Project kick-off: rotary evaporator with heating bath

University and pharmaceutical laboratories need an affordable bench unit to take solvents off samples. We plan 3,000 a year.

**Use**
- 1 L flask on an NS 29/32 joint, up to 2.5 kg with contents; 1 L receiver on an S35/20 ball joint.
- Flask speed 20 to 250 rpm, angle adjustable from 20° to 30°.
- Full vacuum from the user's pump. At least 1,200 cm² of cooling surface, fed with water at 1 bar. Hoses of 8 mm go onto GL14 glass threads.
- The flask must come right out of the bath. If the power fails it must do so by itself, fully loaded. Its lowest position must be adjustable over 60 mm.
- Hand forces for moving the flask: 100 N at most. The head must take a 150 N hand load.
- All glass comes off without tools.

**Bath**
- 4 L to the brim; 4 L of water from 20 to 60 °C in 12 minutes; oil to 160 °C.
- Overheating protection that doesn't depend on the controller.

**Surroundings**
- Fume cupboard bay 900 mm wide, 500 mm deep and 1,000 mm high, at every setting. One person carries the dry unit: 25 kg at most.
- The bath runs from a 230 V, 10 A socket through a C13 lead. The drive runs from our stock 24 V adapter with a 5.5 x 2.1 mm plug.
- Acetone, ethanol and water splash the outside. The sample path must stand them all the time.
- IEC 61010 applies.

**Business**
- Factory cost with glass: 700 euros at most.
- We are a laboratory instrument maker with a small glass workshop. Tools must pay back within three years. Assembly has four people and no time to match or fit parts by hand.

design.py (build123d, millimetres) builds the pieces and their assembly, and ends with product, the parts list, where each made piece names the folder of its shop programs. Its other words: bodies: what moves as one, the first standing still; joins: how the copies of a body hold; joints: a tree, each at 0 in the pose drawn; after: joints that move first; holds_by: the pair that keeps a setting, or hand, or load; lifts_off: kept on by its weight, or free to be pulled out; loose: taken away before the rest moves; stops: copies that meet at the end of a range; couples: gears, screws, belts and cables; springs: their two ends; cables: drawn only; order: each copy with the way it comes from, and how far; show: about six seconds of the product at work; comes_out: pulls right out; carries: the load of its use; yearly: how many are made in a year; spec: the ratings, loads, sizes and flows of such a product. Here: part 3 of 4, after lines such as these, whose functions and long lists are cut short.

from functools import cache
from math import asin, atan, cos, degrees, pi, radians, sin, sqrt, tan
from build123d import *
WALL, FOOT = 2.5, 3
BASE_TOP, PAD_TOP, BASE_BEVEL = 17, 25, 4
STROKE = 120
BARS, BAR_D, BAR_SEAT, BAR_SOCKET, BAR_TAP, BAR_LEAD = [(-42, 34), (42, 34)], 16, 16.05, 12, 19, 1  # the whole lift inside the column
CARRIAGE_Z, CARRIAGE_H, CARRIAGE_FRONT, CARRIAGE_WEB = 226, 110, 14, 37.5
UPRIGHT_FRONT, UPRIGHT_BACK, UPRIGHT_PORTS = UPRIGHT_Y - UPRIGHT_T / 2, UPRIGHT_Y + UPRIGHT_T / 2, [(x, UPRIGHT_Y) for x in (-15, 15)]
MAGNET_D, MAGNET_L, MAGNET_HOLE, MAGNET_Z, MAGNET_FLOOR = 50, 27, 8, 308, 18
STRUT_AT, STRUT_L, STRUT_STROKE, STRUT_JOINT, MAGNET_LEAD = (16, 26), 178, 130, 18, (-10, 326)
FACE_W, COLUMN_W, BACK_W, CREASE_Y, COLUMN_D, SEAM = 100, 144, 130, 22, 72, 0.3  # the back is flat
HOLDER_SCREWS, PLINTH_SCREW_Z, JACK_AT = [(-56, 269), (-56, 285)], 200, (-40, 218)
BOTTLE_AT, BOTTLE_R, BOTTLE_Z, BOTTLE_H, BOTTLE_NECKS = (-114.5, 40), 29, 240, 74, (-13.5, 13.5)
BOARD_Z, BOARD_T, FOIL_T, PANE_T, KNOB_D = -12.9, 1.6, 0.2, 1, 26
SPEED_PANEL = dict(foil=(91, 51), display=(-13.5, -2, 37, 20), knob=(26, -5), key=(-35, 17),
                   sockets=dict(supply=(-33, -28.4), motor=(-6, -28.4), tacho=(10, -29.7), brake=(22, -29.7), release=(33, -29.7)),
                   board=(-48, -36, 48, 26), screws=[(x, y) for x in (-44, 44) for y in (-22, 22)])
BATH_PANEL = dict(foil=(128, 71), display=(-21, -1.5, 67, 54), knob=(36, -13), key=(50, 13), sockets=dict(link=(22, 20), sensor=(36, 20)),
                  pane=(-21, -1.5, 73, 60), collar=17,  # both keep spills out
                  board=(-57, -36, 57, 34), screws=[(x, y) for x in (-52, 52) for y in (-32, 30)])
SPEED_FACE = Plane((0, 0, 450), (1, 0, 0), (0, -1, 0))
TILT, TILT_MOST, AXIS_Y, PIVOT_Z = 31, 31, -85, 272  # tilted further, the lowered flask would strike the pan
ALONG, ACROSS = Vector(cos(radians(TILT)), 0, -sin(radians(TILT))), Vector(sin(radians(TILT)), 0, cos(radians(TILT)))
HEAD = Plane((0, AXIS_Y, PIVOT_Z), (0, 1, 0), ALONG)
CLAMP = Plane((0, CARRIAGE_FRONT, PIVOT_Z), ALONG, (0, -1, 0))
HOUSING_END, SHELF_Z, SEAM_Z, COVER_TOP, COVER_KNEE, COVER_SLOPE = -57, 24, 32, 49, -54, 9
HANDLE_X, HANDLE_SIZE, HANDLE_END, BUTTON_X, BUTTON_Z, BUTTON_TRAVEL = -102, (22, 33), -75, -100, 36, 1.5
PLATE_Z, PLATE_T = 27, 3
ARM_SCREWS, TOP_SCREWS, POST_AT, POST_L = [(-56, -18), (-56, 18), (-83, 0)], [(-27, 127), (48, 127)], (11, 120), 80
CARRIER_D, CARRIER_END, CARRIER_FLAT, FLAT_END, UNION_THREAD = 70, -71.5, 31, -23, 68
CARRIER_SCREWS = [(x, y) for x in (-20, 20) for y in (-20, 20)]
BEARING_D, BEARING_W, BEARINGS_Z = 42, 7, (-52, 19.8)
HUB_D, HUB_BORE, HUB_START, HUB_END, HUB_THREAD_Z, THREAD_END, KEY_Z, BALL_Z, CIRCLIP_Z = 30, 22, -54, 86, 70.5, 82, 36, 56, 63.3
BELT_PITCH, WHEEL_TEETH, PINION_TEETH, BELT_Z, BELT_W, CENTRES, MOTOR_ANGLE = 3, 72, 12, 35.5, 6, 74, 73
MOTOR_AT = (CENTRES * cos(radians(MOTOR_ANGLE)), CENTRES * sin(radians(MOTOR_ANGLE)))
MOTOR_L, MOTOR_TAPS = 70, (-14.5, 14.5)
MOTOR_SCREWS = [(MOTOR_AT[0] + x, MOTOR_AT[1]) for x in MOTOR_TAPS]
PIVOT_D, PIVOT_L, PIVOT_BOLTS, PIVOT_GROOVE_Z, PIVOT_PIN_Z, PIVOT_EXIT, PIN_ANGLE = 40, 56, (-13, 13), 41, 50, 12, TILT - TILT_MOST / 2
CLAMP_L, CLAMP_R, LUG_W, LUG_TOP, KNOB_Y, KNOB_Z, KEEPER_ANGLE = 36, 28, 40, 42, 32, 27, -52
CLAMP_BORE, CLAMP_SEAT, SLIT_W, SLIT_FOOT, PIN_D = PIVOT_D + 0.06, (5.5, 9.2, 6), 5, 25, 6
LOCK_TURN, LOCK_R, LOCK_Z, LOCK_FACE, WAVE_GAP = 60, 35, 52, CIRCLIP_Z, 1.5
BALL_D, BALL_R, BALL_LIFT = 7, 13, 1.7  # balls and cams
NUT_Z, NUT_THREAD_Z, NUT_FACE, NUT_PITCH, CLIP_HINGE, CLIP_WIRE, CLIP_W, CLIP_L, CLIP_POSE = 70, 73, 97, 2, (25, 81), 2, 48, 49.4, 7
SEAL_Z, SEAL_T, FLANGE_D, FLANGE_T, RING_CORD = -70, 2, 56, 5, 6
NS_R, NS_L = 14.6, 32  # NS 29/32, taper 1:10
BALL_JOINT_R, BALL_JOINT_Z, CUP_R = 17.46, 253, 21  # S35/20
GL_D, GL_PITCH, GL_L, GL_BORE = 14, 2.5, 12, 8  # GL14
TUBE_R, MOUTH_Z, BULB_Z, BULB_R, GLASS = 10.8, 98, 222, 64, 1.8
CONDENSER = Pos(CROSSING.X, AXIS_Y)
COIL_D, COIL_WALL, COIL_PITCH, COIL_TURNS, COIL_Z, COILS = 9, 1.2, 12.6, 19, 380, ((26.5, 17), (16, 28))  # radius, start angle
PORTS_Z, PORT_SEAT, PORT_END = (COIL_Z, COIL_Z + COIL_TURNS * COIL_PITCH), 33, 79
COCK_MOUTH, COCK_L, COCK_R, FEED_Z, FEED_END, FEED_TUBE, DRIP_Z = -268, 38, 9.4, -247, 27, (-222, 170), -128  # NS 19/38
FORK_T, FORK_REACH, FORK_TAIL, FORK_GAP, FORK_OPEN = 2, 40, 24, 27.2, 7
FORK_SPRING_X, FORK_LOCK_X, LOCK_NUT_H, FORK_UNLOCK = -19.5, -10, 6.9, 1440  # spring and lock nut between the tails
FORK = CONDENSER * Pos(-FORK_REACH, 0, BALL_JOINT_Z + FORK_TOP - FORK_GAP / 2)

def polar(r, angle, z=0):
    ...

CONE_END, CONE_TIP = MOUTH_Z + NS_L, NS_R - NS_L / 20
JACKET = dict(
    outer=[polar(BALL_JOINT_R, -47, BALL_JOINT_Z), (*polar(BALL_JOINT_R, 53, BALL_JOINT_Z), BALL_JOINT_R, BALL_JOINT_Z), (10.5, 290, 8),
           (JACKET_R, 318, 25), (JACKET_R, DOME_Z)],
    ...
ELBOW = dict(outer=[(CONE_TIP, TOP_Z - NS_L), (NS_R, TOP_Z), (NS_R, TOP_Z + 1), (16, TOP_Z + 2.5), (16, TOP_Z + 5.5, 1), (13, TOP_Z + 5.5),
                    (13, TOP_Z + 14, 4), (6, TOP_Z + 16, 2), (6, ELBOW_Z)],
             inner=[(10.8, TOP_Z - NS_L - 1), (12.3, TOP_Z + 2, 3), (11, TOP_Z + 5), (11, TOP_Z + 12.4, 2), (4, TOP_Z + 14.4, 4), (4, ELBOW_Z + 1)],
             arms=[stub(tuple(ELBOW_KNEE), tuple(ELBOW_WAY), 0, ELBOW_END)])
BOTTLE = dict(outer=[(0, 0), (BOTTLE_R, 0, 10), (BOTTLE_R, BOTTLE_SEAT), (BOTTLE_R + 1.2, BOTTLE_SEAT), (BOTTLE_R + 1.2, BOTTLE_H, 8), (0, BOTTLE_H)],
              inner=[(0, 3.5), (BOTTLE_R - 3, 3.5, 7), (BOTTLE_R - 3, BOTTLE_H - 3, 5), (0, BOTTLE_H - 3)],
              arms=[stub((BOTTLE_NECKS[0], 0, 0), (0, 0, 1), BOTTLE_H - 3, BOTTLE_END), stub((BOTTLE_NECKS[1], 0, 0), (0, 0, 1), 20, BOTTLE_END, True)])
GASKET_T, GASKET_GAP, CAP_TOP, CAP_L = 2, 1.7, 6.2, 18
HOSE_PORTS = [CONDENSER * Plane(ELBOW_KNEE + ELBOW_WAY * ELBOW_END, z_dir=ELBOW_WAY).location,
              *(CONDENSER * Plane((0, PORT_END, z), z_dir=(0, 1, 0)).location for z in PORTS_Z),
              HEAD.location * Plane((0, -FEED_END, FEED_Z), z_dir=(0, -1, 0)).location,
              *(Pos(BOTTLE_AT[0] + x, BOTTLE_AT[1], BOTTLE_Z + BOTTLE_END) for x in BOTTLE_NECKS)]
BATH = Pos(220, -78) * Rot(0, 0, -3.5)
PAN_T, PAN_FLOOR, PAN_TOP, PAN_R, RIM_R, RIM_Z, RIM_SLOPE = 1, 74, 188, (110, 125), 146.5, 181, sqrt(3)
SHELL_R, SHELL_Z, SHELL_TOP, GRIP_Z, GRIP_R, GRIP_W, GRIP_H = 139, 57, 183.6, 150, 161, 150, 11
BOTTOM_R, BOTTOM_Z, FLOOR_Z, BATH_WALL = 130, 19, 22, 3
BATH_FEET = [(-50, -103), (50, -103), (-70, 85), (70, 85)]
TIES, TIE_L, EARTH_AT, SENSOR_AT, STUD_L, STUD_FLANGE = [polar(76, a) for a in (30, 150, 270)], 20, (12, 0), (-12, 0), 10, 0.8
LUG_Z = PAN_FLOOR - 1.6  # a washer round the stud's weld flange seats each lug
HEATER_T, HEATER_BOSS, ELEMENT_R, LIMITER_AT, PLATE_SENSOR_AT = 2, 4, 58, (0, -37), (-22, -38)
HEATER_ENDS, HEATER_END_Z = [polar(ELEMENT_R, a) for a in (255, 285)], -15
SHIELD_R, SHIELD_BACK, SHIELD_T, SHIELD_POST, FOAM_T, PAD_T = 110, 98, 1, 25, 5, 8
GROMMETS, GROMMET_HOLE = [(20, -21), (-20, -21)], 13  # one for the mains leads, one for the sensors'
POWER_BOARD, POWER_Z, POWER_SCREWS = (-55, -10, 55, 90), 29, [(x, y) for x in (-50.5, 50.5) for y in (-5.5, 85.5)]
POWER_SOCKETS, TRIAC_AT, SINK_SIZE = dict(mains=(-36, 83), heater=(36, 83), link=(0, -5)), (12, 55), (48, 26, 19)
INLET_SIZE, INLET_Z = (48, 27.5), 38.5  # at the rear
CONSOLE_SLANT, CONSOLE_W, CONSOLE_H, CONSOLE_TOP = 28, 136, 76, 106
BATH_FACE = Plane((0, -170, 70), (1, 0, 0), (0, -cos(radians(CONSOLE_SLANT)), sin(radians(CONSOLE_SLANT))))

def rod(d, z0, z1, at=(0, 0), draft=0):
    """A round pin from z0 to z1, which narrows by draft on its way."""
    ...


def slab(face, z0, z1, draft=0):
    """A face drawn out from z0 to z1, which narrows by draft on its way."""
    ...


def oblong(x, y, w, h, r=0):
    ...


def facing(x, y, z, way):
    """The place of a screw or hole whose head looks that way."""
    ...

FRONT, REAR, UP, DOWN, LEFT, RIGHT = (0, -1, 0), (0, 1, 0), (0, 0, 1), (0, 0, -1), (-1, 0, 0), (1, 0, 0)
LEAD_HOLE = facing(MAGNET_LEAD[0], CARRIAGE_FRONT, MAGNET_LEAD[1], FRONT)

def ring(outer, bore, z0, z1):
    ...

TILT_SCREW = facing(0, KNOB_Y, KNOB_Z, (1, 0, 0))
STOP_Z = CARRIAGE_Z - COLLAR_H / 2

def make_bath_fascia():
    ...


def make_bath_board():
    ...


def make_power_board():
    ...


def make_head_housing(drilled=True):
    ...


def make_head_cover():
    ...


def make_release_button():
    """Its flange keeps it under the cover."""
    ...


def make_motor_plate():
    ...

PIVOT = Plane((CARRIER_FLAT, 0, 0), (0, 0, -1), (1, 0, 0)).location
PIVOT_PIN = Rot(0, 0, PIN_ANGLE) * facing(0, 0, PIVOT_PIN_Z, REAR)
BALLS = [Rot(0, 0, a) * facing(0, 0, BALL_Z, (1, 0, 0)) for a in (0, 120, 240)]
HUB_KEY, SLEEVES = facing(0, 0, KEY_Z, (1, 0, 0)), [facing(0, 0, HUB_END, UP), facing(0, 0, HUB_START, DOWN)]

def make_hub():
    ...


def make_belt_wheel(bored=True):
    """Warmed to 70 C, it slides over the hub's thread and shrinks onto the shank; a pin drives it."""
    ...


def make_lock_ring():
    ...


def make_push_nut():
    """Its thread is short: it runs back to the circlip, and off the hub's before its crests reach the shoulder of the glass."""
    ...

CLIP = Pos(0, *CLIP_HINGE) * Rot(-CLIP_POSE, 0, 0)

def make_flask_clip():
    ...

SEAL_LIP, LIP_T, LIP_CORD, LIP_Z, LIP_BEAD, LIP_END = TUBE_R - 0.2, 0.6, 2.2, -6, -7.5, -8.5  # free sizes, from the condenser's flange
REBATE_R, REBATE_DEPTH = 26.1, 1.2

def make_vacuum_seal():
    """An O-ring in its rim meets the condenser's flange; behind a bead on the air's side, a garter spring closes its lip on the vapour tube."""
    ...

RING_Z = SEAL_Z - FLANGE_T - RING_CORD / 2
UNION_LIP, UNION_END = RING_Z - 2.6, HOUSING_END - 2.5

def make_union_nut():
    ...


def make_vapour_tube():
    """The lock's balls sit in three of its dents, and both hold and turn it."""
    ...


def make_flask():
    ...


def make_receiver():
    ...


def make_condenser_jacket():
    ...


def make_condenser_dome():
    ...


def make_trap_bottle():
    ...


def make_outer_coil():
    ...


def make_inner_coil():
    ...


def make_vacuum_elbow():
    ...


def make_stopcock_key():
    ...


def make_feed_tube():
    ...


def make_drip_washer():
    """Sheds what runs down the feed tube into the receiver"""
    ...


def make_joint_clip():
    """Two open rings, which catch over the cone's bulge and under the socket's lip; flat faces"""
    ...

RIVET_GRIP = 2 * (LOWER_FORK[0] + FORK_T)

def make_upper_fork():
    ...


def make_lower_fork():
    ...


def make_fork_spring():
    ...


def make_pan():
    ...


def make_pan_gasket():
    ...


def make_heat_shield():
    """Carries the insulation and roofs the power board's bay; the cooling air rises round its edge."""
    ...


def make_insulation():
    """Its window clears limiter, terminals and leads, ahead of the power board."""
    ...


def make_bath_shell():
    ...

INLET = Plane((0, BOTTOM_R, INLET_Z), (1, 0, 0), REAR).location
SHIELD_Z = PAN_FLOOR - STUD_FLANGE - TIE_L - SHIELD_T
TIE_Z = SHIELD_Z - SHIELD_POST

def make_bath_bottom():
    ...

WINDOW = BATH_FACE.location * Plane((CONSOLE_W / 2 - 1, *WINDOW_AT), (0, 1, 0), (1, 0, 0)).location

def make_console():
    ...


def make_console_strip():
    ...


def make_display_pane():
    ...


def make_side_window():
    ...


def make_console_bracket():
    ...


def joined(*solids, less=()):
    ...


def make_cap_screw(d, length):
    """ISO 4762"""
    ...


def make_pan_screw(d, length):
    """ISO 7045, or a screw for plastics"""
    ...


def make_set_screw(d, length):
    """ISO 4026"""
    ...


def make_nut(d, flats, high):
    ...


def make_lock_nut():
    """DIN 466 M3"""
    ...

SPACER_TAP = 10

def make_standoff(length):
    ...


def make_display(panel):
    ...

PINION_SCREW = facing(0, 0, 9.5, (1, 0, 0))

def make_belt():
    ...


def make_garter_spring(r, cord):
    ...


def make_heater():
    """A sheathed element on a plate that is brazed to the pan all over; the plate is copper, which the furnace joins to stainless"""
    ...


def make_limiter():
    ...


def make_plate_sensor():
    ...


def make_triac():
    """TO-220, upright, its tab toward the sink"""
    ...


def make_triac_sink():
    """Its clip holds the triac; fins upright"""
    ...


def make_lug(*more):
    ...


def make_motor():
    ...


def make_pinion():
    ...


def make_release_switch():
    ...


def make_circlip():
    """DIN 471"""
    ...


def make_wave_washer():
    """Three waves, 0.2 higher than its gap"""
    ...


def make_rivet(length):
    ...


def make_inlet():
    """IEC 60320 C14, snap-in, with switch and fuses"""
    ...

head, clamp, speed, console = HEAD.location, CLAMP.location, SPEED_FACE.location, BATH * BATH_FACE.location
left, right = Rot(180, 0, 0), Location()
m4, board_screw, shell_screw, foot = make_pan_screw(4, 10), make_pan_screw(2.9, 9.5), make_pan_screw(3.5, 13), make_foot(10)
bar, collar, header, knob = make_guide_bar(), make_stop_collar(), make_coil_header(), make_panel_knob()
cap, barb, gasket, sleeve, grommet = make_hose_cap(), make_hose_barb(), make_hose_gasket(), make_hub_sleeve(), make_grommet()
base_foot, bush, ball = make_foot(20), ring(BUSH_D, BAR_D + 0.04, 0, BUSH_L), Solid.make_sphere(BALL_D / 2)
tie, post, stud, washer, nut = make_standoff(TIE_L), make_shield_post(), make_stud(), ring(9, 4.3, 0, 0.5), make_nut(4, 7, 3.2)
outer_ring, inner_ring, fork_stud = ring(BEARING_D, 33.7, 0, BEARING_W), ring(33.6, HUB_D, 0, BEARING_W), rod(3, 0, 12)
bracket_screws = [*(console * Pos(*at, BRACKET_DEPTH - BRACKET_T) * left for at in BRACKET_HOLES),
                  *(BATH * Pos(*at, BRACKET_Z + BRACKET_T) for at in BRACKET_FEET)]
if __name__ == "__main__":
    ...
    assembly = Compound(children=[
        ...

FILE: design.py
        *[head * PIVOT * Pos(x, 0, PIVOT_L) * make_cap_screw(6, 65) for x in PIVOT_BOLTS],  # Pivot screw
        head * PIVOT * PIVOT_PIN * Pos(0, 0, 12) * rod(PIN_D, 0, 12),  # Tilt pin-1
        *[head * Pos(0, 0, z) * outer_ring for z in BEARINGS_Z],  # Bearing
        *[head * Pos(0, 0, z) * inner_ring for z in BEARINGS_Z],  # Bearing inner ring
        head * make_hub(),  # Hub-1
        *[head * place * sleeve for place in SLEEVES],  # Hub sleeve
        head * HUB_KEY * Pos(0, 0, 11.2) * rod(3, 0, 6),  # Wheel pin-1
        head * make_belt_wheel(),  # Belt wheel-1
        head * make_belt(),  # Belt-1
        head * Pos(0, 0, PLATE_Z) * make_motor_plate(),  # Motor plate-1
        *[head * Pos(*at, PLATE_Z + PLATE_T) * m4 for at in [*CARRIER_SCREWS, POST_AT]],  # Plate screw
        head * Pos(*MOTOR_AT, PLATE_Z) * make_motor(),  # Motor-1
        head * Pos(*MOTOR_AT, PLATE_Z) * rod(5, -20, 21),  # Motor shaft-1
        head * Pos(*MOTOR_AT, BELT_Z) * make_pinion(),  # Belt pinion-1
        head * Pos(*MOTOR_AT, BELT_Z) * PINION_SCREW * Pos(0, 0, 6.5) * make_set_screw(3, 4),  # Pinion screw-1
        *[head * Pos(*at, PLATE_Z + PLATE_T) * make_pan_screw(3, 8) for at in MOTOR_SCREWS],  # Motor screw
        head * Pos(*POST_AT, PLATE_Z - POST_L) * make_standoff(POST_L),  # Housing post-1
        head * Pos(BUTTON_X, 0, PLATE_Z) * make_release_switch(),  # Release switch-1
        head * Pos(BUTTON_X, 0, PLATE_Z + PLATE_T) * make_nut(7, 10, 2),  # Switch nut-1
        head * Pos(BUTTON_X, 0, PLATE_Z) * joined(rod(4, 0, 14), rod(5.9, 0, -1)),  # Release plunger-1
        head * make_release_button(),  # Release button-1
        head * make_head_housing(),  # Head housing-1
        head * make_head_cover(),  # Head cover-1
        *[head * Pos(*at, z) * left * shell_screw for places, z in ((TOP_SCREWS, PLATE_Z), (ARM_SCREWS, SHELF_Z)) for at in places],  # Cover screw
        head * Pos(*POST_AT, HOUSING_END) * left * m4,  # Post screw-1
        *[head * place * Pos(0, 0, BALL_R) * ball for place in BALLS],  # Lock ball
        head * Pos(0, 0, LOCK_Z - WAVE_GAP) * make_wave_washer(),  # Wave washer-1
        head * make_lock_ring(),  # Lock ring-1
        head * Pos(0, 0, CIRCLIP_Z) * make_circlip(),  # Circlip-1
        head * make_push_nut(),  # Push nut-1
        head * CLIP * make_flask_clip(),  # Flask clip-1
        head * make_vapour_tube(),  # Vapour tube-1
        head * make_flask(),  # Flask-1
        head * Pos(0, 0, SEAL_Z) * left * make_vacuum_seal(),  # Vacuum seal-1
        head * Pos(0, 0, SEAL_Z - LIP_BEAD - LIP_CORD / 2) * make_garter_spring(SEAL_LIP + LIP_T, LIP_CORD),  # Lip spring-1
        head * Pos(0, 0, SEAL_Z + REBATE_DEPTH / 2) * Solid.make_torus(26.75, 0.75),  # Flange O-ring-1
        head * make_union_nut(),  # Union nut-1
        head * Pos(0, 0, RING_Z) * make_garter_spring(24, RING_CORD),  # Ring spring-1
        CONDENSER * make_condenser_jacket(),  # Condenser jacket-1
        CONDENSER * make_condenser_dome(),  # Condenser dome-1
        CONDENSER * Pos(0, 0, COIL_Z) * make_outer_coil(),  # Outer coil-1
        CONDENSER * Pos(0, 0, COIL_Z) * make_inner_coil(),  # Inner coil-1
        *[CONDENSER * Plane((0, 0, z), (way, 0, 0), REAR).location * header for z, way in zip(PORTS_Z, (1, -1))],  # Coil header
        CONDENSER * make_vacuum_elbow(),  # Vacuum elbow-1
        CONDENSER * make_joint_clip(),  # Joint clip-1
        head * make_stopcock_key(),  # Stopcock key-1
        head * make_feed_tube(),  # Feed tube-1
        head * Pos(0, 0, DRIP_Z) * make_drip_washer(),  # Drip washer-1
        CONDENSER * make_receiver(),  # Receiver-1
        FORK * left * make_upper_fork(),  # Upper fork-1
        FORK * make_lower_fork(),  # Lower fork-1
        *[FORK * side * Pos(FORK_SPRING_X, 0, -FORK_GAP / 2 - FORK_T) * fork_stud for side in (left, right)],  # Fork stud
        FORK * Pos(FORK_SPRING_X, 0, -FORK_GAP / 2) * make_fork_spring(),  # Fork spring-1
        FORK * left * Pos(FORK_LOCK_X, 0, -FORK_GAP / 2 - FORK_T) * rod(3, 0, 30),  # Lock stud-1
        FORK * Pos(FORK_LOCK_X, 0, -FORK_GAP / 2) * make_lock_nut(),  # Lock nut-1
        FORK * facing(0, RIVET_GRIP / 2, 0, REAR) * make_rivet(RIVET_GRIP),  # Fork rivet-1
        Pos(*BOTTLE_AT, BOTTLE_Z) * make_trap_bottle(),  # Trap bottle-1
        *[port * cap for port in HOSE_PORTS],  # Hose cap
        *[port * barb for port in HOSE_PORTS],  # Hose barb
        *[port * Pos(0, 0, (GASKET_GAP - GASKET_T) / 2) * gasket for port in HOSE_PORTS],  # Hose gasket
        BATH * make_pan(),  # Pan-1
        BATH * Pos(0, 0, (SHELL_TOP + PAN_TOP - PAN_T - FOAM_T) / 2) * make_pan_gasket(),  # Pan gasket-1
        *[BATH * Pos(*at, PAN_FLOOR) * stud for at in [*TIES, EARTH_AT, SENSOR_AT]],  # Pan stud
        BATH * Pos(0, 0, PAN_FLOOR) * make_heater(),  # Heater-1
        BATH * Pos(*LIMITER_AT, PAN_FLOOR - HEATER_BOSS) * make_limiter(),  # Limiter-1
        BATH * Pos(*PLATE_SENSOR_AT, PAN_FLOOR - HEATER_BOSS) * make_plate_sensor(),  # Plate sensor-1
        *[BATH * Pos(*at, LUG_Z) * ring(12, 6.4, 0, PAN_FLOOR - LUG_Z) for at in (EARTH_AT, SENSOR_AT)],  # Lug washer
        BATH * Pos(*SENSOR_AT, LUG_Z) * make_lug(slab(oblong(0, -12, 4, 12), 0, -4)),  # Bath sensor-1
        BATH * Pos(*EARTH_AT, LUG_Z) * make_lug(),  # Earth lug-1
        *[BATH * Pos(*at, LUG_Z - 1) * left * washer for at in (EARTH_AT, SENSOR_AT)],  # Stud washer
        *[BATH * Pos(*at, LUG_Z - 1.5) * left * nut for at in (EARTH_AT, SENSOR_AT)],  # Stud nut
        *[BATH * Pos(*at, SHIELD_Z + SHIELD_T) * tie for at in TIES],  # Pan tie
        BATH * Pos(0, 0, SHIELD_Z) * make_heat_shield(),  # Heat shield-1
        BATH * Pos(0, 0, SHIELD_Z + SHIELD_T) * make_insulation(),  # Insulation-1
        *[BATH * Pos(*at, SHIELD_Z) * grommet for at in GROMMETS],  # Grommet
        *[BATH * Pos(*at, TIE_Z) * post for at in TIES],  # Shield post
        *[BATH * Pos(*at, TIE_Z - BATH_WALL) * left * m4 for at in TIES],  # Tie screw
        BATH * make_bath_shell(),  # Bath shell-1
        BATH * make_bath_bottom(),  # Bath bottom-1
        *[BATH * Pos(*at, FOOT) * foot for at in BATH_FEET],  # Bath foot
        BATH * INLET * make_inlet(),  # Mains inlet-1
        BATH * Pos(0, 0, POWER_Z) * make_power_board(),  # Power board-1
        BATH * Pos(*TRIAC_AT, POWER_Z + BOARD_T) * make_triac(),  # Triac-1
        BATH * Pos(0, TRIAC_AT[1] + 1.4, POWER_Z + BOARD_T) * make_triac_sink(),  # Triac sink-1
        *[BATH * Pos(*at, POWER_Z + BOARD_T) * board_screw for at in POWER_SCREWS],  # Power screw
        BATH * make_console(),  # Console-1
        BATH * Pos(0, 0, CONSOLE_TOP) * make_console_strip(),  # Console strip-1
        console * Pos(0, 0, -FOIL_T - PANE_T) * make_display_pane(),  # Display pane-1
        BATH * WINDOW * make_side_window(),  # Side window-1
        BATH * make_console_bracket(),  # Console bracket-1
        *[place * make_pan_screw(3.5, 9.5) for place in bracket_screws],  # Bracket screw
        console * Pos(0, 0, -FOIL_T) * make_bath_fascia(),  # Bath fascia-1
        console * Pos(0, 0, BOARD_Z - BOARD_T) * make_bath_board(),  # Bath board-1
        console * make_display(BATH_PANEL),  # Bath display-1
    ])


def made(names, material, finish, **more):
    return {name: {"folder": name.lower().replace(" ", "_"), "material": material, "finish": finish, **more} for name in names.split(", ")}


def bought(names, what, finish, **more):
    return {name: {"bought": what, "finish": finish, **more} for name in names.split(", ")}


def thread(male, d, pitch, start, end):
    """start and end: points, or heights on the piece's own axis."""
    start, end = (tuple(p) if isinstance(p, (tuple, Vector)) else (0, 0, p) for p in (start, end))
    return {"male": male, "d": d, "pitch": pitch, "from": start, "to": end}


def gl_threads(ware):
    ends = [(Vector(arm["at"]), Vector(arm["along"]), arm["outer"][-1][1]) for arm in ware["arms"] if arm["outer"][-1][0] == GL_D / 2]
    return [thread(True, GL_D, GL_PITCH, at + way * (end - GL_L), at + way * end) for at, way, end in ends]


def copies(names, first, last=None):
    return [f"{name}-{k}" for name in names.split(", ") for k in (range(first, last + 1) if last else range(1, first + 1))]


def ones(names):
    return copies(names, 1)


def put(what, way=None, travel=30, **more):
    return {"put": ones(what) if isinstance(what, str) and what[0] != "@" else [what] if isinstance(what, str) else what,
            **({"from": tuple(way), "travel": travel} if way else {}), **more}


def group(name, *steps):
    return {"group": name, "steps": list(steps)}


def at(frame, *point):
    return tuple(((frame.location if isinstance(frame, Plane) else frame) * Pos(*point)).position)


def on(body, frame, *points):
    return [(body, Vector(at(frame, *point))) for point in points]

def cable(d, colour, *legs):
    """A smooth cable through the points of its legs."""
    stops = [stop for leg in legs for stop in leg]
    ways = [(after[1] - before[1]).normalized() for before, after in zip([stops[0], *stops], [*stops[1:], stops[-1]])]
    return {"d": d, "finish": f"{colour} rubber", "through": [[body, tuple(point), tuple(way)] for (body, point), way in zip(stops, ways)]}


def power_plug(name, pole):
    x, y = POWER_SOCKETS[name]
    return x + 3.75 * pole, y + 3, POWER_Z + 6


def service_loop(side):
    """Down through the shield and round the board's side, long enough to open the tray."""
    x, y = GROMMETS[0]
    return [*((x + 2.8 * side, y + 2.5 * (not side), z) for z in (59, 47)), (50, 3 * side - 32, 38), (94 + 3 * side, -8, 36), (98 + 3 * side, 42, 36),
            (72, 92 + 3 * side, 38), (46, 99 + 3 * side, 38 + 6 * (not side))]


def speed_plug(name):
    x, y = SPEED_PANEL["sockets"][name]
    return on("carriage", SPEED_FACE, (x, y, BOARD_Z + 2.5), (x, y - 12, BOARD_Z + 2.5))


def bath_plug(name):
    return on("bath", CONSOLE, *((*BATH_PANEL["sockets"][name], BOARD_Z - depth) for depth in (4, 16)))


def through_pivot(side):
    """From the column through the clamp's slit and the hollow pivot into the head."""
    return [*on("carriage", CLAMP, (-12, 92, 5 + side), (12, 66, 5 + side), (7, 51, 5 + side), (0, 40, 5 + side), (0, 14, 5 + side)),
            *on("head", HEAD.location * PIVOT, (side, 0, PIVOT_L + 1), (side, 0, 20), (side, 8, PIVOT_EXIT), (side, 28, PIVOT_EXIT))]


def act(name, joint, move, grip, where, hold, by, curve):
    return {"act": name, "joint": joint, "from": move[0], "to": move[1], "grip": grip, "at": where, "hold": hold, "by": by, "curve": curve,
            "source": "worked"}


WORLD, CONSOLE = Location(), BATH * BATH_FACE.location
OUT, SIDE, BEHIND = Plane(CONSOLE).z_dir, Plane(BATH).x_dir, Plane(BATH).y_dir
PALE, BLUE, BLACK, RED, STEEL, ALU = "#d9dadc plastic", "#5479b8 plastic", "black plastic", "#c8161d plastic", "zinc steel", "aluminium"
PBT, BORO, PROFILE = "PBT-GF30 V0", "borosilicate glass 3.3", "aluminium 6063-T6"
INOX, SPRING_INOX = "stainless steel 304", "stainless spring steel 301"
PORT_WAYS, HOSE_FITTINGS = [tuple(Plane(port).z_dir) for port in HOSE_PORTS], "Hose gasket, Hose barb, Hose cap"
BALL_WAYS = {ball: Plane(HEAD.location * place).z_dir for ball, place in zip(copies("Lock ball", 3), BALLS)}
GAS_SPRING = f"gas spring 6/19, stroke {STRUT_STROKE}, 130 N, damped, with axial ball joints M6"
CLIP_OPEN, CLIP_SHUT = 19.7, 22.8
NUT_DRAW, NUT_OFF = (round(travel / NUT_PITCH * 360) for travel in (NUT_Z - CIRCLIP_Z - 1.5, THREAD_END - NUT_THREAD_Z))
LOCK_NUT_RUN = round((FORK_GAP - LOCK_NUT_H) / 0.5 * 360)

BODIES = {
    "frame": ["Base-1"],
    "stop": ones("Stop collar, Stop screw"),
    "carriage": [
        *ones("Carriage, Gas spring, Brake magnet, Brake spring, Tilt clamp, Keeper screw, Tilt washer, Hood front, Hood back, Supply jack, Jack nut, "
              "Bottle holder, Trap bottle, Speed fascia, Speed board, Speed display, Encoder, Key switch"),
        *copies("Linear bush, Hood screw, Back screw, Board screw", 4), *copies("Clamp screw", 3), *copies("Holder screw", 2), *copies(HOSE_FITTINGS, 5, 6)],
    "speed knob": ones("Panel knob, Knob ring, Encoder shaft"),
    "tilt knob": ones("Tilt knob, Tilt bolt"),
    "head": [
        *ones("Carrier, Pivot, Tilt pin, Motor plate, Motor, Belt, Housing post, Release switch, Switch nut, Head housing, Head cover, Post screw, "
              "Vacuum seal, Lip spring, Flange O-ring, Union nut, Ring spring, Condenser jacket, Condenser dome, Outer coil, Inner coil, "
              "Vacuum elbow, Joint clip"),
        *copies("Pivot screw, Bearing, Motor screw, Coil header", 2), *copies("Plate screw, Cover screw", 5), *copies(HOSE_FITTINGS, 4)],
    "button": ones("Release button, Release plunger"),
    "motor": ones("Motor shaft, Belt pinion, Pinion screw"),
    "rotor": [*ones("Hub, Wheel pin, Belt wheel, Wave washer, Circlip, Vapour tube"), *copies("Bearing inner ring, Hub sleeve", 2), *copies("Lock ball", 3)],
    "lock ring": ["Lock ring-1"], "nut": ["Push nut-1"], "clip": ["Flask clip-1"], "flask": ["Flask-1"],
    "stopcock": ones("Stopcock key, Feed tube, Drip washer"),
    "fork": ones("Upper fork, Fork stud, Lock stud, Fork rivet, Fork spring"), "jaw": ["Lower fork-1", "Fork stud-2"], "fork lock": ["Lock nut-1"],
    "receiver": ["Receiver-1"],
    "bath": [
        *ones("Pan, Pan gasket, Heater, Heat shield, Insulation, Limiter, Bath sensor, Plate sensor, Earth lug, Bath shell, Bath bottom, Mains inlet, "
              "Power board, Triac, Triac sink, Console, Console strip, Display pane, Side window, Console bracket, Bath fascia, Bath board, Bath display"),
        "Encoder-2", "Key switch-2", *copies("Pan stud", 5), *copies("Lug washer, Stud washer, Stud nut, Grommet", 2),
        *copies("Pan tie, Shield post, Tie screw", 3),
        *copies("Bath foot, Power screw, Bracket screw", 4), *copies("Board screw", 5, 8)],
    "bath knob": copies("Panel knob, Knob ring, Encoder shaft", 2, 2)}

product = {
    "name": "Rotary evaporator with hand lift and heating bath",
    "yearly": 3000,
    "pieces": {
        **made("Base", "cast iron", "#5a5b5e paint"), **made("Base plug", "TPE", "#5a5b5e rubber"),
        **made("Guide bar", "hardened shaft steel", "chrome"), **made("Upright", "mild steel S235", STEEL),
        **made("Bridge", "aluminium 5052-H32", ALU), **made("Carriage", PROFILE, ALU), **made("Stop collar", "aluminium 6061-T6", ALU),
        **made("Brake spring", INOX, "stainless steel"), **made("Tilt clamp", "aluminium 6061-T6", ALU),
        **made("Tilt knob", "bakelite", BLACK), **made("Plinth, Hood front, Hood back", PBT, PALE),
        **made("Bottle holder", "acetal (POM)", BLACK), **made("Speed fascia, Bath fascia", "PET", "clear"),  # black and blue print on the back, except over the displays
        **made("Speed board, Bath board, Power board", "FR4", "green"),
        **made("Panel knob", "PP", "#4a4b4e plastic"), **made("Head housing, Head cover", PBT, BLUE),
        **made("Release button", "PP", BLACK), **made("Motor plate", "mild steel S235", STEEL),
        **made("Carrier", "aluminium 6061-T6", ALU, threads=[thread(True, UNION_THREAD, 2, CARRIER_END, HOUSING_END - 1)]),
        **made("Pivot", "stainless steel 303", "stainless steel"),
        **made("Hub", "stainless steel 303", "stainless steel", threads=[thread(True, HUB_D, NUT_PITCH, HUB_THREAD_Z, THREAD_END)]),
        **made("Hub sleeve", "PEEK", "#c8b99a plastic"), **made("Drip washer", "PTFE", "white plastic"),
        **made("Belt wheel", "acetal (POM)", "white plastic"), **made("Lock ring", "PP-GF30", BLACK),
        **made("Push nut", "PP-GF30", BLACK, threads=[thread(False, HUB_D, NUT_PITCH, NUT_THREAD_Z, THREAD_END)]),
        **made("Flask clip", SPRING_INOX, "stainless steel", flexible=True), **made("Vacuum seal", "PTFE", "#3a3a3c plastic", flexible=True),
        **made("Union nut", "PP-GF30", BLACK, threads=[thread(False, UNION_THREAD, 2, UNION_END, CARRIER_END - 1)]),
        **made("Vapour tube, Flask, Receiver, Condenser dome, Outer coil, Inner coil, Coil header, Stopcock key", BORO, "clear"),
        **made("Condenser jacket", BORO, "clear", threads=gl_threads(JACKET)), **made("Vacuum elbow", BORO, "clear", threads=gl_threads(ELBOW)),
        **made("Trap bottle", BORO, "clear", threads=gl_threads(BOTTLE)), **made("Feed tube", "FEP", "clear", flexible=True),
        **made("Joint clip", "acetal (POM)", RED), **made("Hose barb", "PP", "white plastic"), **made("Hose gasket", "silicone", "white rubber"),
        **made("Hose cap", "PBT-GF30", RED, threads=[thread(False, GL_D, GL_PITCH, CAP_TOP - CAP_L, CAP_TOP - WALL)]),
        **made("Upper fork, Lower fork, Fork spring", INOX, "stainless steel"),
        **made("Pan", INOX, "stainless steel"), **made("Pan gasket, Console strip", "foam", "black rubber"),
        **made("Insulation", "felt", "white felt"),  # needled glass fibre, for 550 C
        **made("Display pane", "PC", "clear"),
        **made("Heat shield", "aluminium 5052-H32", ALU), **made("Bath shell, Bath bottom", PBT, PALE), **made("Console", PBT, BLUE),
        **made("Side window", BORO, "clear"), **made("Console bracket", "galvanised steel DX51D", STEEL),
        # keeper, pivot, pinion and motor screws go in with thread lock, which isn't listed
        **{name: {"bought": what} for what, names in {
            "FOOT 20x3": "Base foot", "FOOT 10x3": "Buffer, Bath foot", "ISO10642 M8x25": "Bar screw", "ISO10642 M6x35": "Upright screw",
            "ISO4762 M6x20": "Bridge screw", "ISO4762 M5x40": "Clamp screw", "ISO4762 M6x65": "Pivot screw",
            "ISO4026 M5x10": "Keeper screw", "ISO4026 M6x8": "Collar screw", "ISO4026 M3x4": "Pinion screw", "ISO7089 M8": "Tilt washer",
            "ISO4017 M8x80": "Tilt bolt", "ISO7045 M4x12": "Holder screw",
            "ISO7045 M4x10": "Plinth screw, Hood screw, Back screw, Plate screw, Post screw, Tie screw", "ISO7045 M3x8": "Motor screw",
            "TAPPING 2.9x9.5": "Board screw, Power screw", "TAPPING 3.5x13": "Cover screw", "TAPPING 3.5x9.5": "Bracket screw",
            "ISO2338 6x12": "Tilt pin", "ISO2338 3x6": "Wheel pin", "ISO7089 M6": "Lug washer", "DIN137 M4": "Stud washer", "ISO4032 M4": "Stud nut",
            "STUD M3x12": "Fork stud", "STUD M3x30": "Lock stud", "DIN466 M3": "Lock nut", f"RIVET 3x{RIVET_GRIP:g}": "Fork rivet",
            "JACK 5.5x2.1": "Supply jack", "ISO4035 M8x1": "Jack nut"}.items() for name in names.split(", ")},
        **bought("Stop screw", "star knob DIN 6336 32, M6x40, brass tip", BLACK, material="steel", grams=24, threads=[thread(True, 6, 1, 0, 40)]),
        **bought("Gas spring", GAS_SPRING, "black paint", material="steel", grams=130,
                 threads=[thread(True, 6, 1, CARRIAGE_Z, CARRIAGE_Z + 8)]),
        **bought("Gas spring rod", GAS_SPRING, "chrome", material="steel", grams=40,
                 threads=[thread(True, 6, 1, PAD_TOP - 8, PAD_TOP)]),
        **bought("Linear bush", "linear ball bushing KH1630", "steel", material="steel", grams=28),
        **bought("Brake magnet", "holding electromagnet 50 x 27, 24 V 6.5 W, 800 N", STEEL, material="steel", grams=300),
        **bought("Speed display", "LED display module, 3 digits, I2C, 5 V 0.1 W", BLACK, grams=10),
        **bought("Bath display", "LCD module 67 x 54, I2C, 5 V 0.2 W", BLACK, grams=35),
        **bought("Encoder", "rotary encoder EC11 with push switch", "steel", grams=4),
        **bought("Encoder shaft", "rotary encoder EC11 with push switch", ALU, grams=2),
        **bought("Knob ring", "spring ring for knobs, 9.3 x 0.4 x 4", "blackened steel", material="spring steel", flexible=True),
        **bought("Key switch", "tactile switch 6 x 6 x 12.5", BLACK, grams=0.5),
        **bought("Bearing, Bearing inner ring", "stainless ball bearing 6806-2RS 30x42x7", "stainless steel", material="stainless steel 420"),
        **bought("Belt", "timing belt HTD 285-3M-6", "black rubber", material="rubber", grams=4),
        **bought("Belt pinion", "timing pulley HTD 3M, 12 teeth, bore 5", ALU, material="aluminium", grams=4,
                 threads=[thread(False, 3, 0.5, at(PINION_SCREW, 0, 0, 2.5), at(PINION_SCREW, 0, 0, 7))]),
        **bought("Motor", "DC motor 42 x 70 with encoder, 24 V 30 W, 2400 rpm", "steel", grams=440,
                 threads=[thread(False, 3, 0.5, (x, 0, 0), (x, 0, -7)) for x in MOTOR_TAPS]),
        **bought("Motor shaft", "DC motor 42 x 70 with encoder, 24 V 30 W, 2400 rpm", "steel", grams=6),
        **{k: v for name, length in (("Housing post", POST_L), ("Pan tie", TIE_L)) for k, v in bought(
            name, f"hexagon spacer M4 x {length}, stainless", "stainless steel", material=INOX,
            threads=[thread(False, 4, 0.7, 0, SPACER_TAP), thread(False, 4, 0.7, length, length - SPACER_TAP)]).items()},
        **bought("Shield post", f"hexagon spacer M4 x {SHIELD_POST}, male and female, stainless", "stainless steel", material=INOX,
                 threads=[thread(False, 4, 0.7, 0, SPACER_TAP), thread(True, 4, 0.7, SHIELD_POST, SHIELD_POST + 8)]),
        **bought("Release switch", "push switch, normally closed, 24 V 1 A, 3 N", BLACK, grams=4, threads=[thread(True, 7, 0.75, 0, 6)]),
        **bought("Switch nut", "panel nut M7x0.75", "nickel", material="steel", threads=[thread(False, 7, 0.75, 0, 2)]),
        **bought("Release plunger", "push switch, normally closed, 24 V 1 A, 3 N", BLACK, grams=0.5),
        **bought("Lock ball", "POM ball 7", "white plastic", material="acetal (POM)"),
        **bought("Wave washer", "wave washer 30.5 x 40 x 0.5, 100 N at 1.5", "stainless steel", material=SPRING_INOX, flexible=True),
        **bought("Circlip", "circlip DIN 471 30x1.5", "blackened steel", material="spring steel", flexible=True),
        **bought("Lip spring", "garter spring 22.4 x 2.2, stainless, pulls 8 N as fitted", "stainless steel", material=INOX, grams=0.8, flexible=True),
        **bought("Flange O-ring", "O-ring 52x1.5 FFKM", "black rubber", material="rubber FFKM"),
        **bought("Ring spring", "garter spring 48 x 6, stainless", "stainless steel", material=INOX, grams=8, flexible=True),
        **bought("Pan stud", "weld stud ISO 13918 PT M4x10, stainless", "stainless steel", material=INOX, threads=[thread(True, 4, 0.7, -STUD_FLANGE, -STUD_L)]),
        **bought("Heater", "heating plate 230 V 1400 W", "copper", material="copper", grams=560,
                 threads=[thread(False, 4, 0.7, (*at, 0), (*at, -HEATER_BOSS)) for at in (LIMITER_AT, PLATE_SENSOR_AT)]),
        **bought("Limiter", "thermal cut-out 270 C, 250 V 16 A, manual reset", "white ceramic", grams=8, threads=[thread(True, 4, 0.7, 0, 3)]),
        **bought("Plate sensor", "Pt1000 temperature sensor, screw-in M4, to 400 C", "stainless steel", grams=2, threads=[thread(True, 4, 0.7, 0, 3)]),
        **bought("Triac", "triac BTA16-600BW, 600 V 16 A, insulated TO-220", BLACK, grams=2),
        **bought("Triac sink", "heat sink for TO-220, 8 K/W, with clip and solder pins", "black paint", material="aluminium", grams=28),
        **bought("Grommet", "grommet 9.5 in 13, silicone", "black rubber", material="silicone"),
        **bought("Bath sensor", "Pt1000 temperature sensor with ring lug", "stainless steel", grams=2),
        **bought("Earth lug", "ring terminal M4 for the earth wire", "tin", grams=1),
        **bought("Mains inlet", "mains inlet IEC C14 250 V 10 A with switch and fuses", BLACK, grams=35)},
    "bodies": BODIES,
    "joins": [[a, b, how] for how, pairs in {
        "glue": [*((c, "Base-1") for c in copies("Base foot", 5)), *((c, "Bridge-1") for c in copies("Buffer", 2)),
                 *((c, "Bath bottom-1") for c in copies("Bath foot", 4)), *((c, "Carrier-1") for c in copies("Bearing", 2)),
                 ones("Speed fascia, Hood front"), ones("Bath fascia, Console"), ones("Side window, Console"), ones("Pan gasket, Bath shell"),
                 ones("Display pane, Console"), ones("Bath fascia, Display pane"), ones("Console strip, Console"), ones("Insulation, Heat shield")],
        "press": [ones("Base plug, Base"), *((c, "Carriage-1") for c in copies("Linear bush", 4)), *zip(copies("Panel knob", 2), copies("Encoder shaft", 2)),
                  ones("Tilt pin, Pivot"), ones("Wheel pin, Hub"), ones("Belt wheel, Hub"), *((c, "Hub-1") for c in copies("Bearing inner ring, Hub sleeve", 2)),
                  ones("Drip washer, Feed tube"),
                  ones("Release button, Release plunger"), ones("Feed tube, Stopcock key"), ones("Fork stud, Upper fork"), ones("Lock stud, Upper fork"),
                  ("Fork stud-2", "Lower fork-1")],  # the studs clinch themselves into the sheet
        "solder": [*((c, "Speed board-1") for c in ones("Speed display, Encoder, Key switch")),
                   *((c, "Bath board-1") for c in ("Bath display-1", "Encoder-2", "Key switch-2")),
                   *((c, "Power board-1") for c in ones("Triac, Triac sink"))],
        "braze": [ones("Heater, Pan")],
        "weld": [*((c, "Pan-1") for c in copies("Pan stud", 5)), ones("Condenser dome, Condenser jacket"),
                 *((h, c) for h in copies("Coil header", 2) for c in ones("Outer coil, Inner coil, Condenser jacket"))],
        "overmould": [ones("Tilt knob, Tilt bolt")],
        "snap": [*((c, "Heat shield-1") for c in copies("Grommet", 2)), ones("Circlip, Hub"),
                 ones("Mains inlet, Bath bottom"), ones("Joint clip, Condenser dome"), ones("Joint clip, Vacuum elbow")],
        "rests": [ones("Trap bottle, Bottle holder")],
        "clamp": [*zip(copies("Knob ring", 2), copies("Panel knob", 2))]}.items() for a, b in pairs],
    "joints": [
        {"name": "lift", "type": "slide", "on": "frame", "moves": "carriage", "at": (0, BARS[0][1], PIVOT_Z), "axis": UP, "range": [0, STROKE],
         "after": {"release": BUTTON_TRAVEL}, "holds_by": ones("Brake magnet, Upright")},
        {"name": "lower stop", "type": "slide", "on": "frame", "moves": "stop", "at": (*BARS[1], STOP_Z), "axis": UP, "range": [0, STROKE],
         "after": {"lift": STROKE}, "holds_by": ["Stop screw-1", "Guide bar-2"]},
        {"name": "speed", "type": "hinge", "on": "carriage", "moves": "speed knob", "at": at(SPEED_FACE, *SPEED_PANEL["knob"]), "axis": REAR},
        {"name": "tilt knob", "type": "screw", "on": "carriage", "moves": "tilt knob", "at": at(CLAMP, 0, KNOB_Y, KNOB_Z), "axis": tuple(ALONG),
         "pitch": 1.25, "range": [0, 3960], "comes_out": True},
        {"name": "tilt", "type": "hinge", "on": "carriage", "moves": "head", "at": (0, 0, PIVOT_Z), "axis": REAR, "range": [-TILT, TILT_MOST - TILT],
         "after": {"lift": STROKE, "tilt knob": 180}, "holds_by": ones("Tilt clamp, Pivot")},
        {"name": "release", "type": "slide", "on": "head", "moves": "button", "at": at(HEAD, BUTTON_X, 0, 40), "axis": tuple(-ALONG),
         "range": [0, BUTTON_TRAVEL], "holds_by": ones("Release plunger, Release switch")},  # the switch's own spring returns it
        {"name": "motor", "type": "hinge", "on": "head", "moves": "motor", "at": at(HEAD, *MOTOR_AT), "axis": tuple(ALONG)},
        {"name": "spin", "type": "hinge", "on": "head", "moves": "rotor", "at": at(HEAD, 0, 0), "axis": tuple(ALONG)},
        {"name": "tube lock", "type": "hinge", "on": "rotor", "moves": "lock ring", "at": at(HEAD, 0, 0, BALL_Z), "axis": tuple(ALONG),
         "range": [0, LOCK_TURN], "holds_by": ones("Lock ring, Wave washer")},
        {"name": "nut", "type": "screw", "on": "rotor", "moves": "nut", "at": at(HEAD, 0, 0, NUT_Z), "axis": tuple(ALONG), "pitch": NUT_PITCH,
         "range": [-NUT_DRAW, NUT_OFF], "comes_out": True, "after": {"clip": CLIP_SHUT}},
        {"name": "clip", "type": "hinge", "on": "nut", "moves": "clip", "at": at(HEAD, 0, *CLIP_HINGE), "axis": FRONT,
         "range": [-CLIP_OPEN, CLIP_SHUT], "holds_by": ones("Flask clip, Push nut")},
        {"name": "flask", "type": "slide", "on": "rotor", "moves": "flask", "at": at(HEAD, 0, 0, MOUTH_Z), "axis": tuple(ALONG), "range": [0, 75],
         "loose": True, "after": {"lift": STROKE}},
        {"name": "stopcock", "type": "hinge", "on": "head", "moves": "stopcock", "at": at(HEAD, 0, 0, FEED_Z), "axis": tuple(ALONG), "lifts_off": True},
        {"name": "fork", "type": "slide", "on": "head", "moves": "fork", "at": at(FORK, 0, 0), "axis": LEFT, "range": [0, 70], "comes_out": True,
         "after": {"fork lock": FORK_UNLOCK, "jaw": FORK_OPEN}},
        {"name": "fork lock", "type": "screw", "on": "fork", "moves": "fork lock", "at": at(FORK, FORK_LOCK_X, 0), "axis": UP, "pitch": 0.5,
         "range": [0, LOCK_NUT_RUN]},
        {"name": "jaw", "type": "hinge", "on": "fork", "moves": "jaw", "at": at(FORK, 0, 0), "axis": REAR, "range": [0, FORK_OPEN],
         "after": {"fork lock": FORK_UNLOCK}, "holds_by": ones("Lock nut, Lower fork")},
        {"name": "receiver", "type": "slide", "on": "head", "moves": "receiver", "at": at(CONDENSER, 0, 0, BALL_JOINT_Z), "axis": DOWN,
         "range": [0, 45], "loose": True, "after": {"fork lock": FORK_UNLOCK, "jaw": FORK_OPEN, "fork": 70}},
        {"name": "bath", "type": "slide", "on": "frame", "moves": "bath", "at": at(BATH, 0, 0), "axis": RIGHT, "range": [0, 300], "loose": True,
         "after": {"lift": STROKE}},
        {"name": "temperature", "type": "hinge", "on": "bath", "moves": "bath knob", "at": at(CONSOLE, *BATH_PANEL["knob"]), "axis": tuple(-OUT)}],
    "stops": [{"joint": "lower stop", "at": 0, "between": copies("Stop collar", 2)}]
    + [{"joint": joint, "at": value, "between": ones(pair)} for joint, value, pair in (
        ("lift", 0, "Carriage, Stop collar"), ("lift", STROKE, "Carriage, Buffer"), ("lower stop", STROKE, "Stop collar, Carriage"),
        ("tilt", -TILT, "Tilt pin, Tilt clamp"), ("tilt", TILT_MOST - TILT, "Tilt pin, Tilt clamp"), ("release", 0, "Release plunger, Release switch"),
        ("release", BUTTON_TRAVEL, "Release plunger, Release switch"), ("tube lock", 0, "Lock ring, Lock ball"),
        ("nut", -NUT_DRAW, "Push nut, Circlip"), ("clip", CLIP_SHUT, "Flask clip, Flask"), ("clip", -CLIP_OPEN, "Flask clip, Lock ring"),
        ("flask", 0, "Flask, Vapour tube"), ("jaw", 0, "Lower fork, Receiver"), ("fork lock", 0, "Lock nut, Lower fork"),
        ("fork lock", LOCK_NUT_RUN, "Lock nut, Upper fork"))],
    "couples": [{"follows": "spin", "drive": "motor", "between": ones("Belt wheel, Belt pinion"), "belt": "Belt-1"}],
    "springs": [{"copy": "Fork spring-1", "from": ["fork", at(FORK, FORK_SPRING_X, 0, FORK_GAP / 2)],
                 "to": ["jaw", at(FORK, FORK_SPRING_X, 0, -FORK_GAP / 2)]}],
    "cables": [  # a black cable holds all the cores of its plug; the heater's wires have glass-fibre sleeves
        cable(4, "black", on("carriage", WORLD, (JACK_AT[0], COLUMN_D - 13, JACK_AT[1]), (-31, 46, 218), (-28, 30, 218), (-32, 14, 219), (-42, 8, 232),
                             (-42, 8, 260), (-42, 8, 370)), speed_plug("supply")[::-1]),
        cable(3, "black", speed_plug("brake"), on("carriage", LEAD_HOLE, (0, 0, 4), (0, 0, -2), (0, 0, CARRIAGE_FRONT + MAGNET_L - UPRIGHT_FRONT))),
        *(cable(3, "black", speed_plug(name), through_pivot(side),
                on("head", HEAD, (46, 50, -20), (40, 62, -48), (x, MOTOR_AT[1], -48), (x, MOTOR_AT[1], PLATE_Z - MOTOR_L)))
          for name, side, x in (("motor", -3, 28), ("tacho", 0, 16))),
        cable(3, "black", speed_plug("release"), through_pivot(3),
              on("head", HEAD, (25, 42, 10), (-22, 46, 12), (-30, 46, 28), (-33, 33, 34), (-48, 8, 34), (-84, 9, 34), (-98, 10.3, 29), (-101, 9, 10),
                 (BUTTON_X, 0, PLATE_Z - 14))),
        *(cable(2.8, colour, on("bath", BATH, (4 * pole - 16, 104, INLET_Z), (4 * pole - 30, 97, 37), power_plug("mains", pole)))
          for colour, pole in (("brown", -1), ("blue", 1))),
        cable(2.8, "green", on("bath", BATH, (EARTH_AT[0], -16, LUG_Z - 1), *service_loop(0), (30, 101, 46), (16, 104, INLET_Z + 8))),
        cable(2.8, "brown", on("bath", BATH, (LIMITER_AT[0] + 8, LIMITER_AT[1], PAN_FLOOR - 13), *service_loop(-1), power_plug("heater", 1))),
        cable(2.8, "brown", on("bath", BATH, (LIMITER_AT[0] - 8, LIMITER_AT[1], PAN_FLOOR - 13), (-13, -45, 58), (*HEATER_ENDS[0], PAN_FLOOR + HEATER_END_Z))),
        cable(2.8, "blue", on("bath", BATH, (*HEATER_ENDS[1], PAN_FLOOR + HEATER_END_Z), (20, -42, 58), *service_loop(1), power_plug("heater", -1))),
        cable(3.5, "black", bath_plug("link"),
              on("bath", BATH, (20, -118, 48), (18, -85, 27), (12, -50, 28), (4, -18, 40), (*POWER_SOCKETS["link"], POWER_Z + 6))),
        *(cable(2.5, "black", bath_plug("sensor"),
                on("bath", BATH, (56, -104, 46 + 2 * side), (80, -75, 32 + 2 * side), (40, -60, 36 + 2 * side), (-10, -60, 36 + 2 * side),
                   (-28, -42, 38 + 2 * side), *((GROMMETS[1][0] - 2 * side, GROMMETS[1][1], z) for z in (47, 58)), end))
          for side, end in ((-1, (SENSOR_AT[0], -17, LUG_Z - 3)), (1, (*PLATE_SENSOR_AT, PAN_FLOOR - HEATER_BOSS - 8))))],
    "carries": [{"on": [copy], "newtons": load} for copy, load in (("Vapour tube-1", 30), ("Receiver-1", 11), ("Pan-1", 40))],
    "spec": {
        "size": [685, 371, 751], "grams": 22400, "volts": 230, "watts": 1450, "ip": 20, "rpm": 300, "hot": {"Heater-1": 240},
        "mates": [["Vapour tube-1", "NS 29/32 cone"], ["Flask-1", "NS 29/32 socket"], ["Condenser dome-1", "NS 29/32 socket"],
                  ["Trap bottle-1", "GL14 neck"], ["Hose cap-5", "GL14 cap"]],
        "wetted": [*ones("Flask, Vapour tube, Vacuum seal, Flange O-ring, Condenser jacket, Condenser dome, Outer coil, Inner coil, Vacuum elbow, "
                         "Receiver, Stopcock key, Feed tube, Drip washer"), *copies("Coil header", 2), *copies("Hose barb, Hose gasket", 4, 4)],
        "meets": ["water", "ethanol", "acetone"], "range_c": [-10, 180],
        "loads": [{"on": "Head housing-1", "newtons": 150, "way": DOWN, "at": at(HEAD, HANDLE_X, 0, -30)}],
        "work": [{"drive": "motor", "by": "motor", "out": "spin", "travel": 360 * PINION_TEETH / WHEEL_TEETH, "newtons": 400, "rated": 120}],
        "flows": [{"of": "vapour", "in": at(HEAD, 0, 0, BULB_Z), "out": at(HOSE_PORTS[0], 0, 0, 28), "bore": 4},
                  {"of": "coolant", "bar": 1, "in": at(HOSE_PORTS[1], 0, 0, 28), "out": at(HOSE_PORTS[2], 0, 0, 28), "bore": 4},
                  {"of": "solvent", "in": at(HOSE_PORTS[3], 0, 0, 28), "out": at(HEAD, 0, 0, FEED_TUBE[1] - 3), "open": {"stopcock": 0},
                   "shut": {"stopcock": 90}, "bore": 2}],
        "acts": [
            act("key press", "release", (0, BUTTON_TRAVEL), "Release button-1", at(HEAD, BUTTON_X, 0, 42.5), "Head housing-1",
                ["the switch's own spring"], [[0, 1.5], [1.2, 3], [BUTTON_TRAVEL, 5]]),
            act("lift", "lift", (STROKE, 0), "Head housing-1", at(HEAD, HANDLE_X, HANDLE_SIZE[1] / 2 - 0.8, -30), "Base-1", ["Gas spring-1"],
                [[STROKE, 66], [60, 73], [0, 81]]),
            act("ground joint", "flask", (NS_L, 0), "Flask-1", at(HEAD, 0, 0, CONE_END - 10), "Push nut-1", [["Flask-1", "Vapour tube-1"]],
                [[NS_L, 2], [1, 3], [0, 20]]),
            act("swing the clip over the neck", "clip", (0, CLIP_SHUT), "Flask clip-1", at(HEAD.location * CLIP, 0, -CLIP_L, 0), "Flask-1",
                [["Flask clip-1", "Push nut-1"]], [[0, 0.3], [CLIP_SHUT, 0.5]]),
            act("push the flask off", "nut", (0, 180), "Push nut-1", at(HEAD, 22, 0, 78), "Lock ring-1", [["Push nut-1", "Flask-1"]],
                [[0, 20], [170, 20], [180, 300]]),
            act("slacken the lock nut", "fork lock", (0, FORK_UNLOCK), "Lock nut-1", at(FORK, FORK_LOCK_X, 6, LOCK_NUT_H - 1.5 - FORK_GAP / 2), "Upper fork-1",
                [["Lock nut-1", "Lower fork-1"]], [[0, 40], [180, 2], [FORK_UNLOCK, 2]]),
            act("spring clamp", "jaw", (0, FORK_OPEN), "Lower fork-1", at(FORK, FORK_SPRING_X, 5, -FORK_GAP / 2 - FORK_T), "Upper fork-1", ["Fork spring-1"],
                [[0, 38], [FORK_OPEN, 48]]),
            act("take the receiver off", "receiver", (0, 45), "Receiver-1", at(CONDENSER, 0, 0, 210), "Condenser jacket-1", [], [[0, -2], [45, -2]]),
            act("knob detent", "speed", (0, 360), "Panel knob-1", at(SPEED_FACE, *SPEED_PANEL["knob"], 6), "Hood front-1", ["the encoder's detent"],
                [[0, 3], [9, 10], [18, 3], [360, 10]]),
            act("knob detent", "temperature", (0, 360), "Panel knob-2", at(CONSOLE, *BATH_PANEL["knob"], 6), "Console-1", ["the encoder's detent"],
                [[0, 3], [9, 10], [18, 3], [360, 10]]),
            act("shut the stopcock", "stopcock", (0, 90), "Stopcock key-1", at(HEAD, 0, 14, COCK_MOUTH - 20), "Condenser jacket-1", ["grease"],
                [[0, 80], [10, 50], [90, 50]]),
            act("loosen the tilt clamp", "tilt knob", (0, 180), "Tilt knob-1", at(CLAMP.location * TILT_SCREW, *polar(21.5, 540 / 7), 75), "Base-1",
                [["Tilt knob-1", "Tilt washer-1"]], [[0, 2500], [60, 300], [180, 30]])]},
    "order": [
        put("Base"), put(copies("Base foot", 5), DOWN), put("Base plug", UP), put(copies("Guide bar", 2), UP), put(copies("Bar screw", 2), DOWN),
        put("Upright", UP), put(copies("Upright screw", 2), DOWN, 40),
        put("Gas spring rod, Gas spring", UP), put(["Stop collar-2"], UP, 270), put("Collar screw", REAR), put("Stop collar", UP, 260),
        put("Plinth", UP, 450), put(copies("Plinth screw", 2), REAR),
        group("carriage", put("Carriage"), put(["Linear bush-1", "Linear bush-3"], DOWN, 35), put(["Linear bush-2", "Linear bush-4"], UP, 35),
              put("Brake spring", REAR, 60), put("Brake magnet", REAR, 60), put("Tilt clamp", FRONT), put(copies("Clamp screw", 3), FRONT, 45)),
        put("@carriage", UP, 250), put("Bridge", UP), put(copies("Buffer", 2), path=[(0, 0, -5), (0, -40, 0)]), put(copies("Bridge screw", 2), UP),
        group("speed board", put("Speed board"), put("Speed display, Key switch", FRONT), put("Encoder, Encoder shaft", FRONT)),
        group("speed knob", put("Panel knob"), put("Knob ring", REAR)), group("bath knob", put(["Panel knob-2"]), put(["Knob ring-2"], -OUT)),
        group("hood", put("Hood front"), put("@speed board", REAR), put(copies("Board screw", 4), REAR), put("Speed fascia", FRONT),
              put("@speed knob", FRONT)),
        group("back", put("Hood back"), put("Supply jack", REAR), put("Jack nut", FRONT, 15)),
        put("@hood", FRONT, 60), put(copies("Hood screw", 4), FRONT),
        group("bath board", put("Bath board"), put(["Bath display-1", "Key switch-2"], OUT), put(["Encoder-2", "Encoder shaft-2"], OUT)),

        group("console", put("Console"), put("Side window", SIDE), put("Display pane", OUT), put("Console strip", UP),
              put("@bath board", -OUT), put(copies("Board screw", 5, 8), -OUT),
              put("Console bracket", -OUT), put(copies("Bracket screw", 2), -OUT), put("Bath fascia", OUT), put("@bath knob", OUT)),
        group("brazed pan", put("Pan"), put("Heater", DOWN)),
        group("shield", put("Heat shield"), put(copies("Grommet", 2), UP), put("Insulation", UP)),
        group("power board", put("Power board"), put("Triac", UP), put("Triac sink", UP)),
        group("tray", put("Bath bottom"), put(copies("Bath foot", 4), DOWN), put("Mains inlet", BEHIND), put("@power board", UP, 40),
              put(copies("Power screw", 4), UP, 40), put("@console", UP, 60), put(copies("Bracket screw", 3, 4), UP)),
        group("shell", put("Bath shell"), put("Pan gasket", UP)),
        group("bath", put("@brazed pan"), put(copies("Pan stud", 5), DOWN), put(copies("Lug washer", 2), DOWN),
              put("Limiter, Plate sensor, Bath sensor, Earth lug", DOWN),
              put(copies("Stud washer", 2), DOWN), put(copies("Stud nut", 2) + copies("Pan tie", 3), DOWN), put("@shield", DOWN),
              put(copies("Shield post", 3), DOWN), put("@shell", DOWN, 170),
              put("@tray", DOWN, 100), put(copies("Tie screw", 3), DOWN)),  # upside down; the tray is wired while it stands on edge beside the shell
        put("@bath", RIGHT, 400),
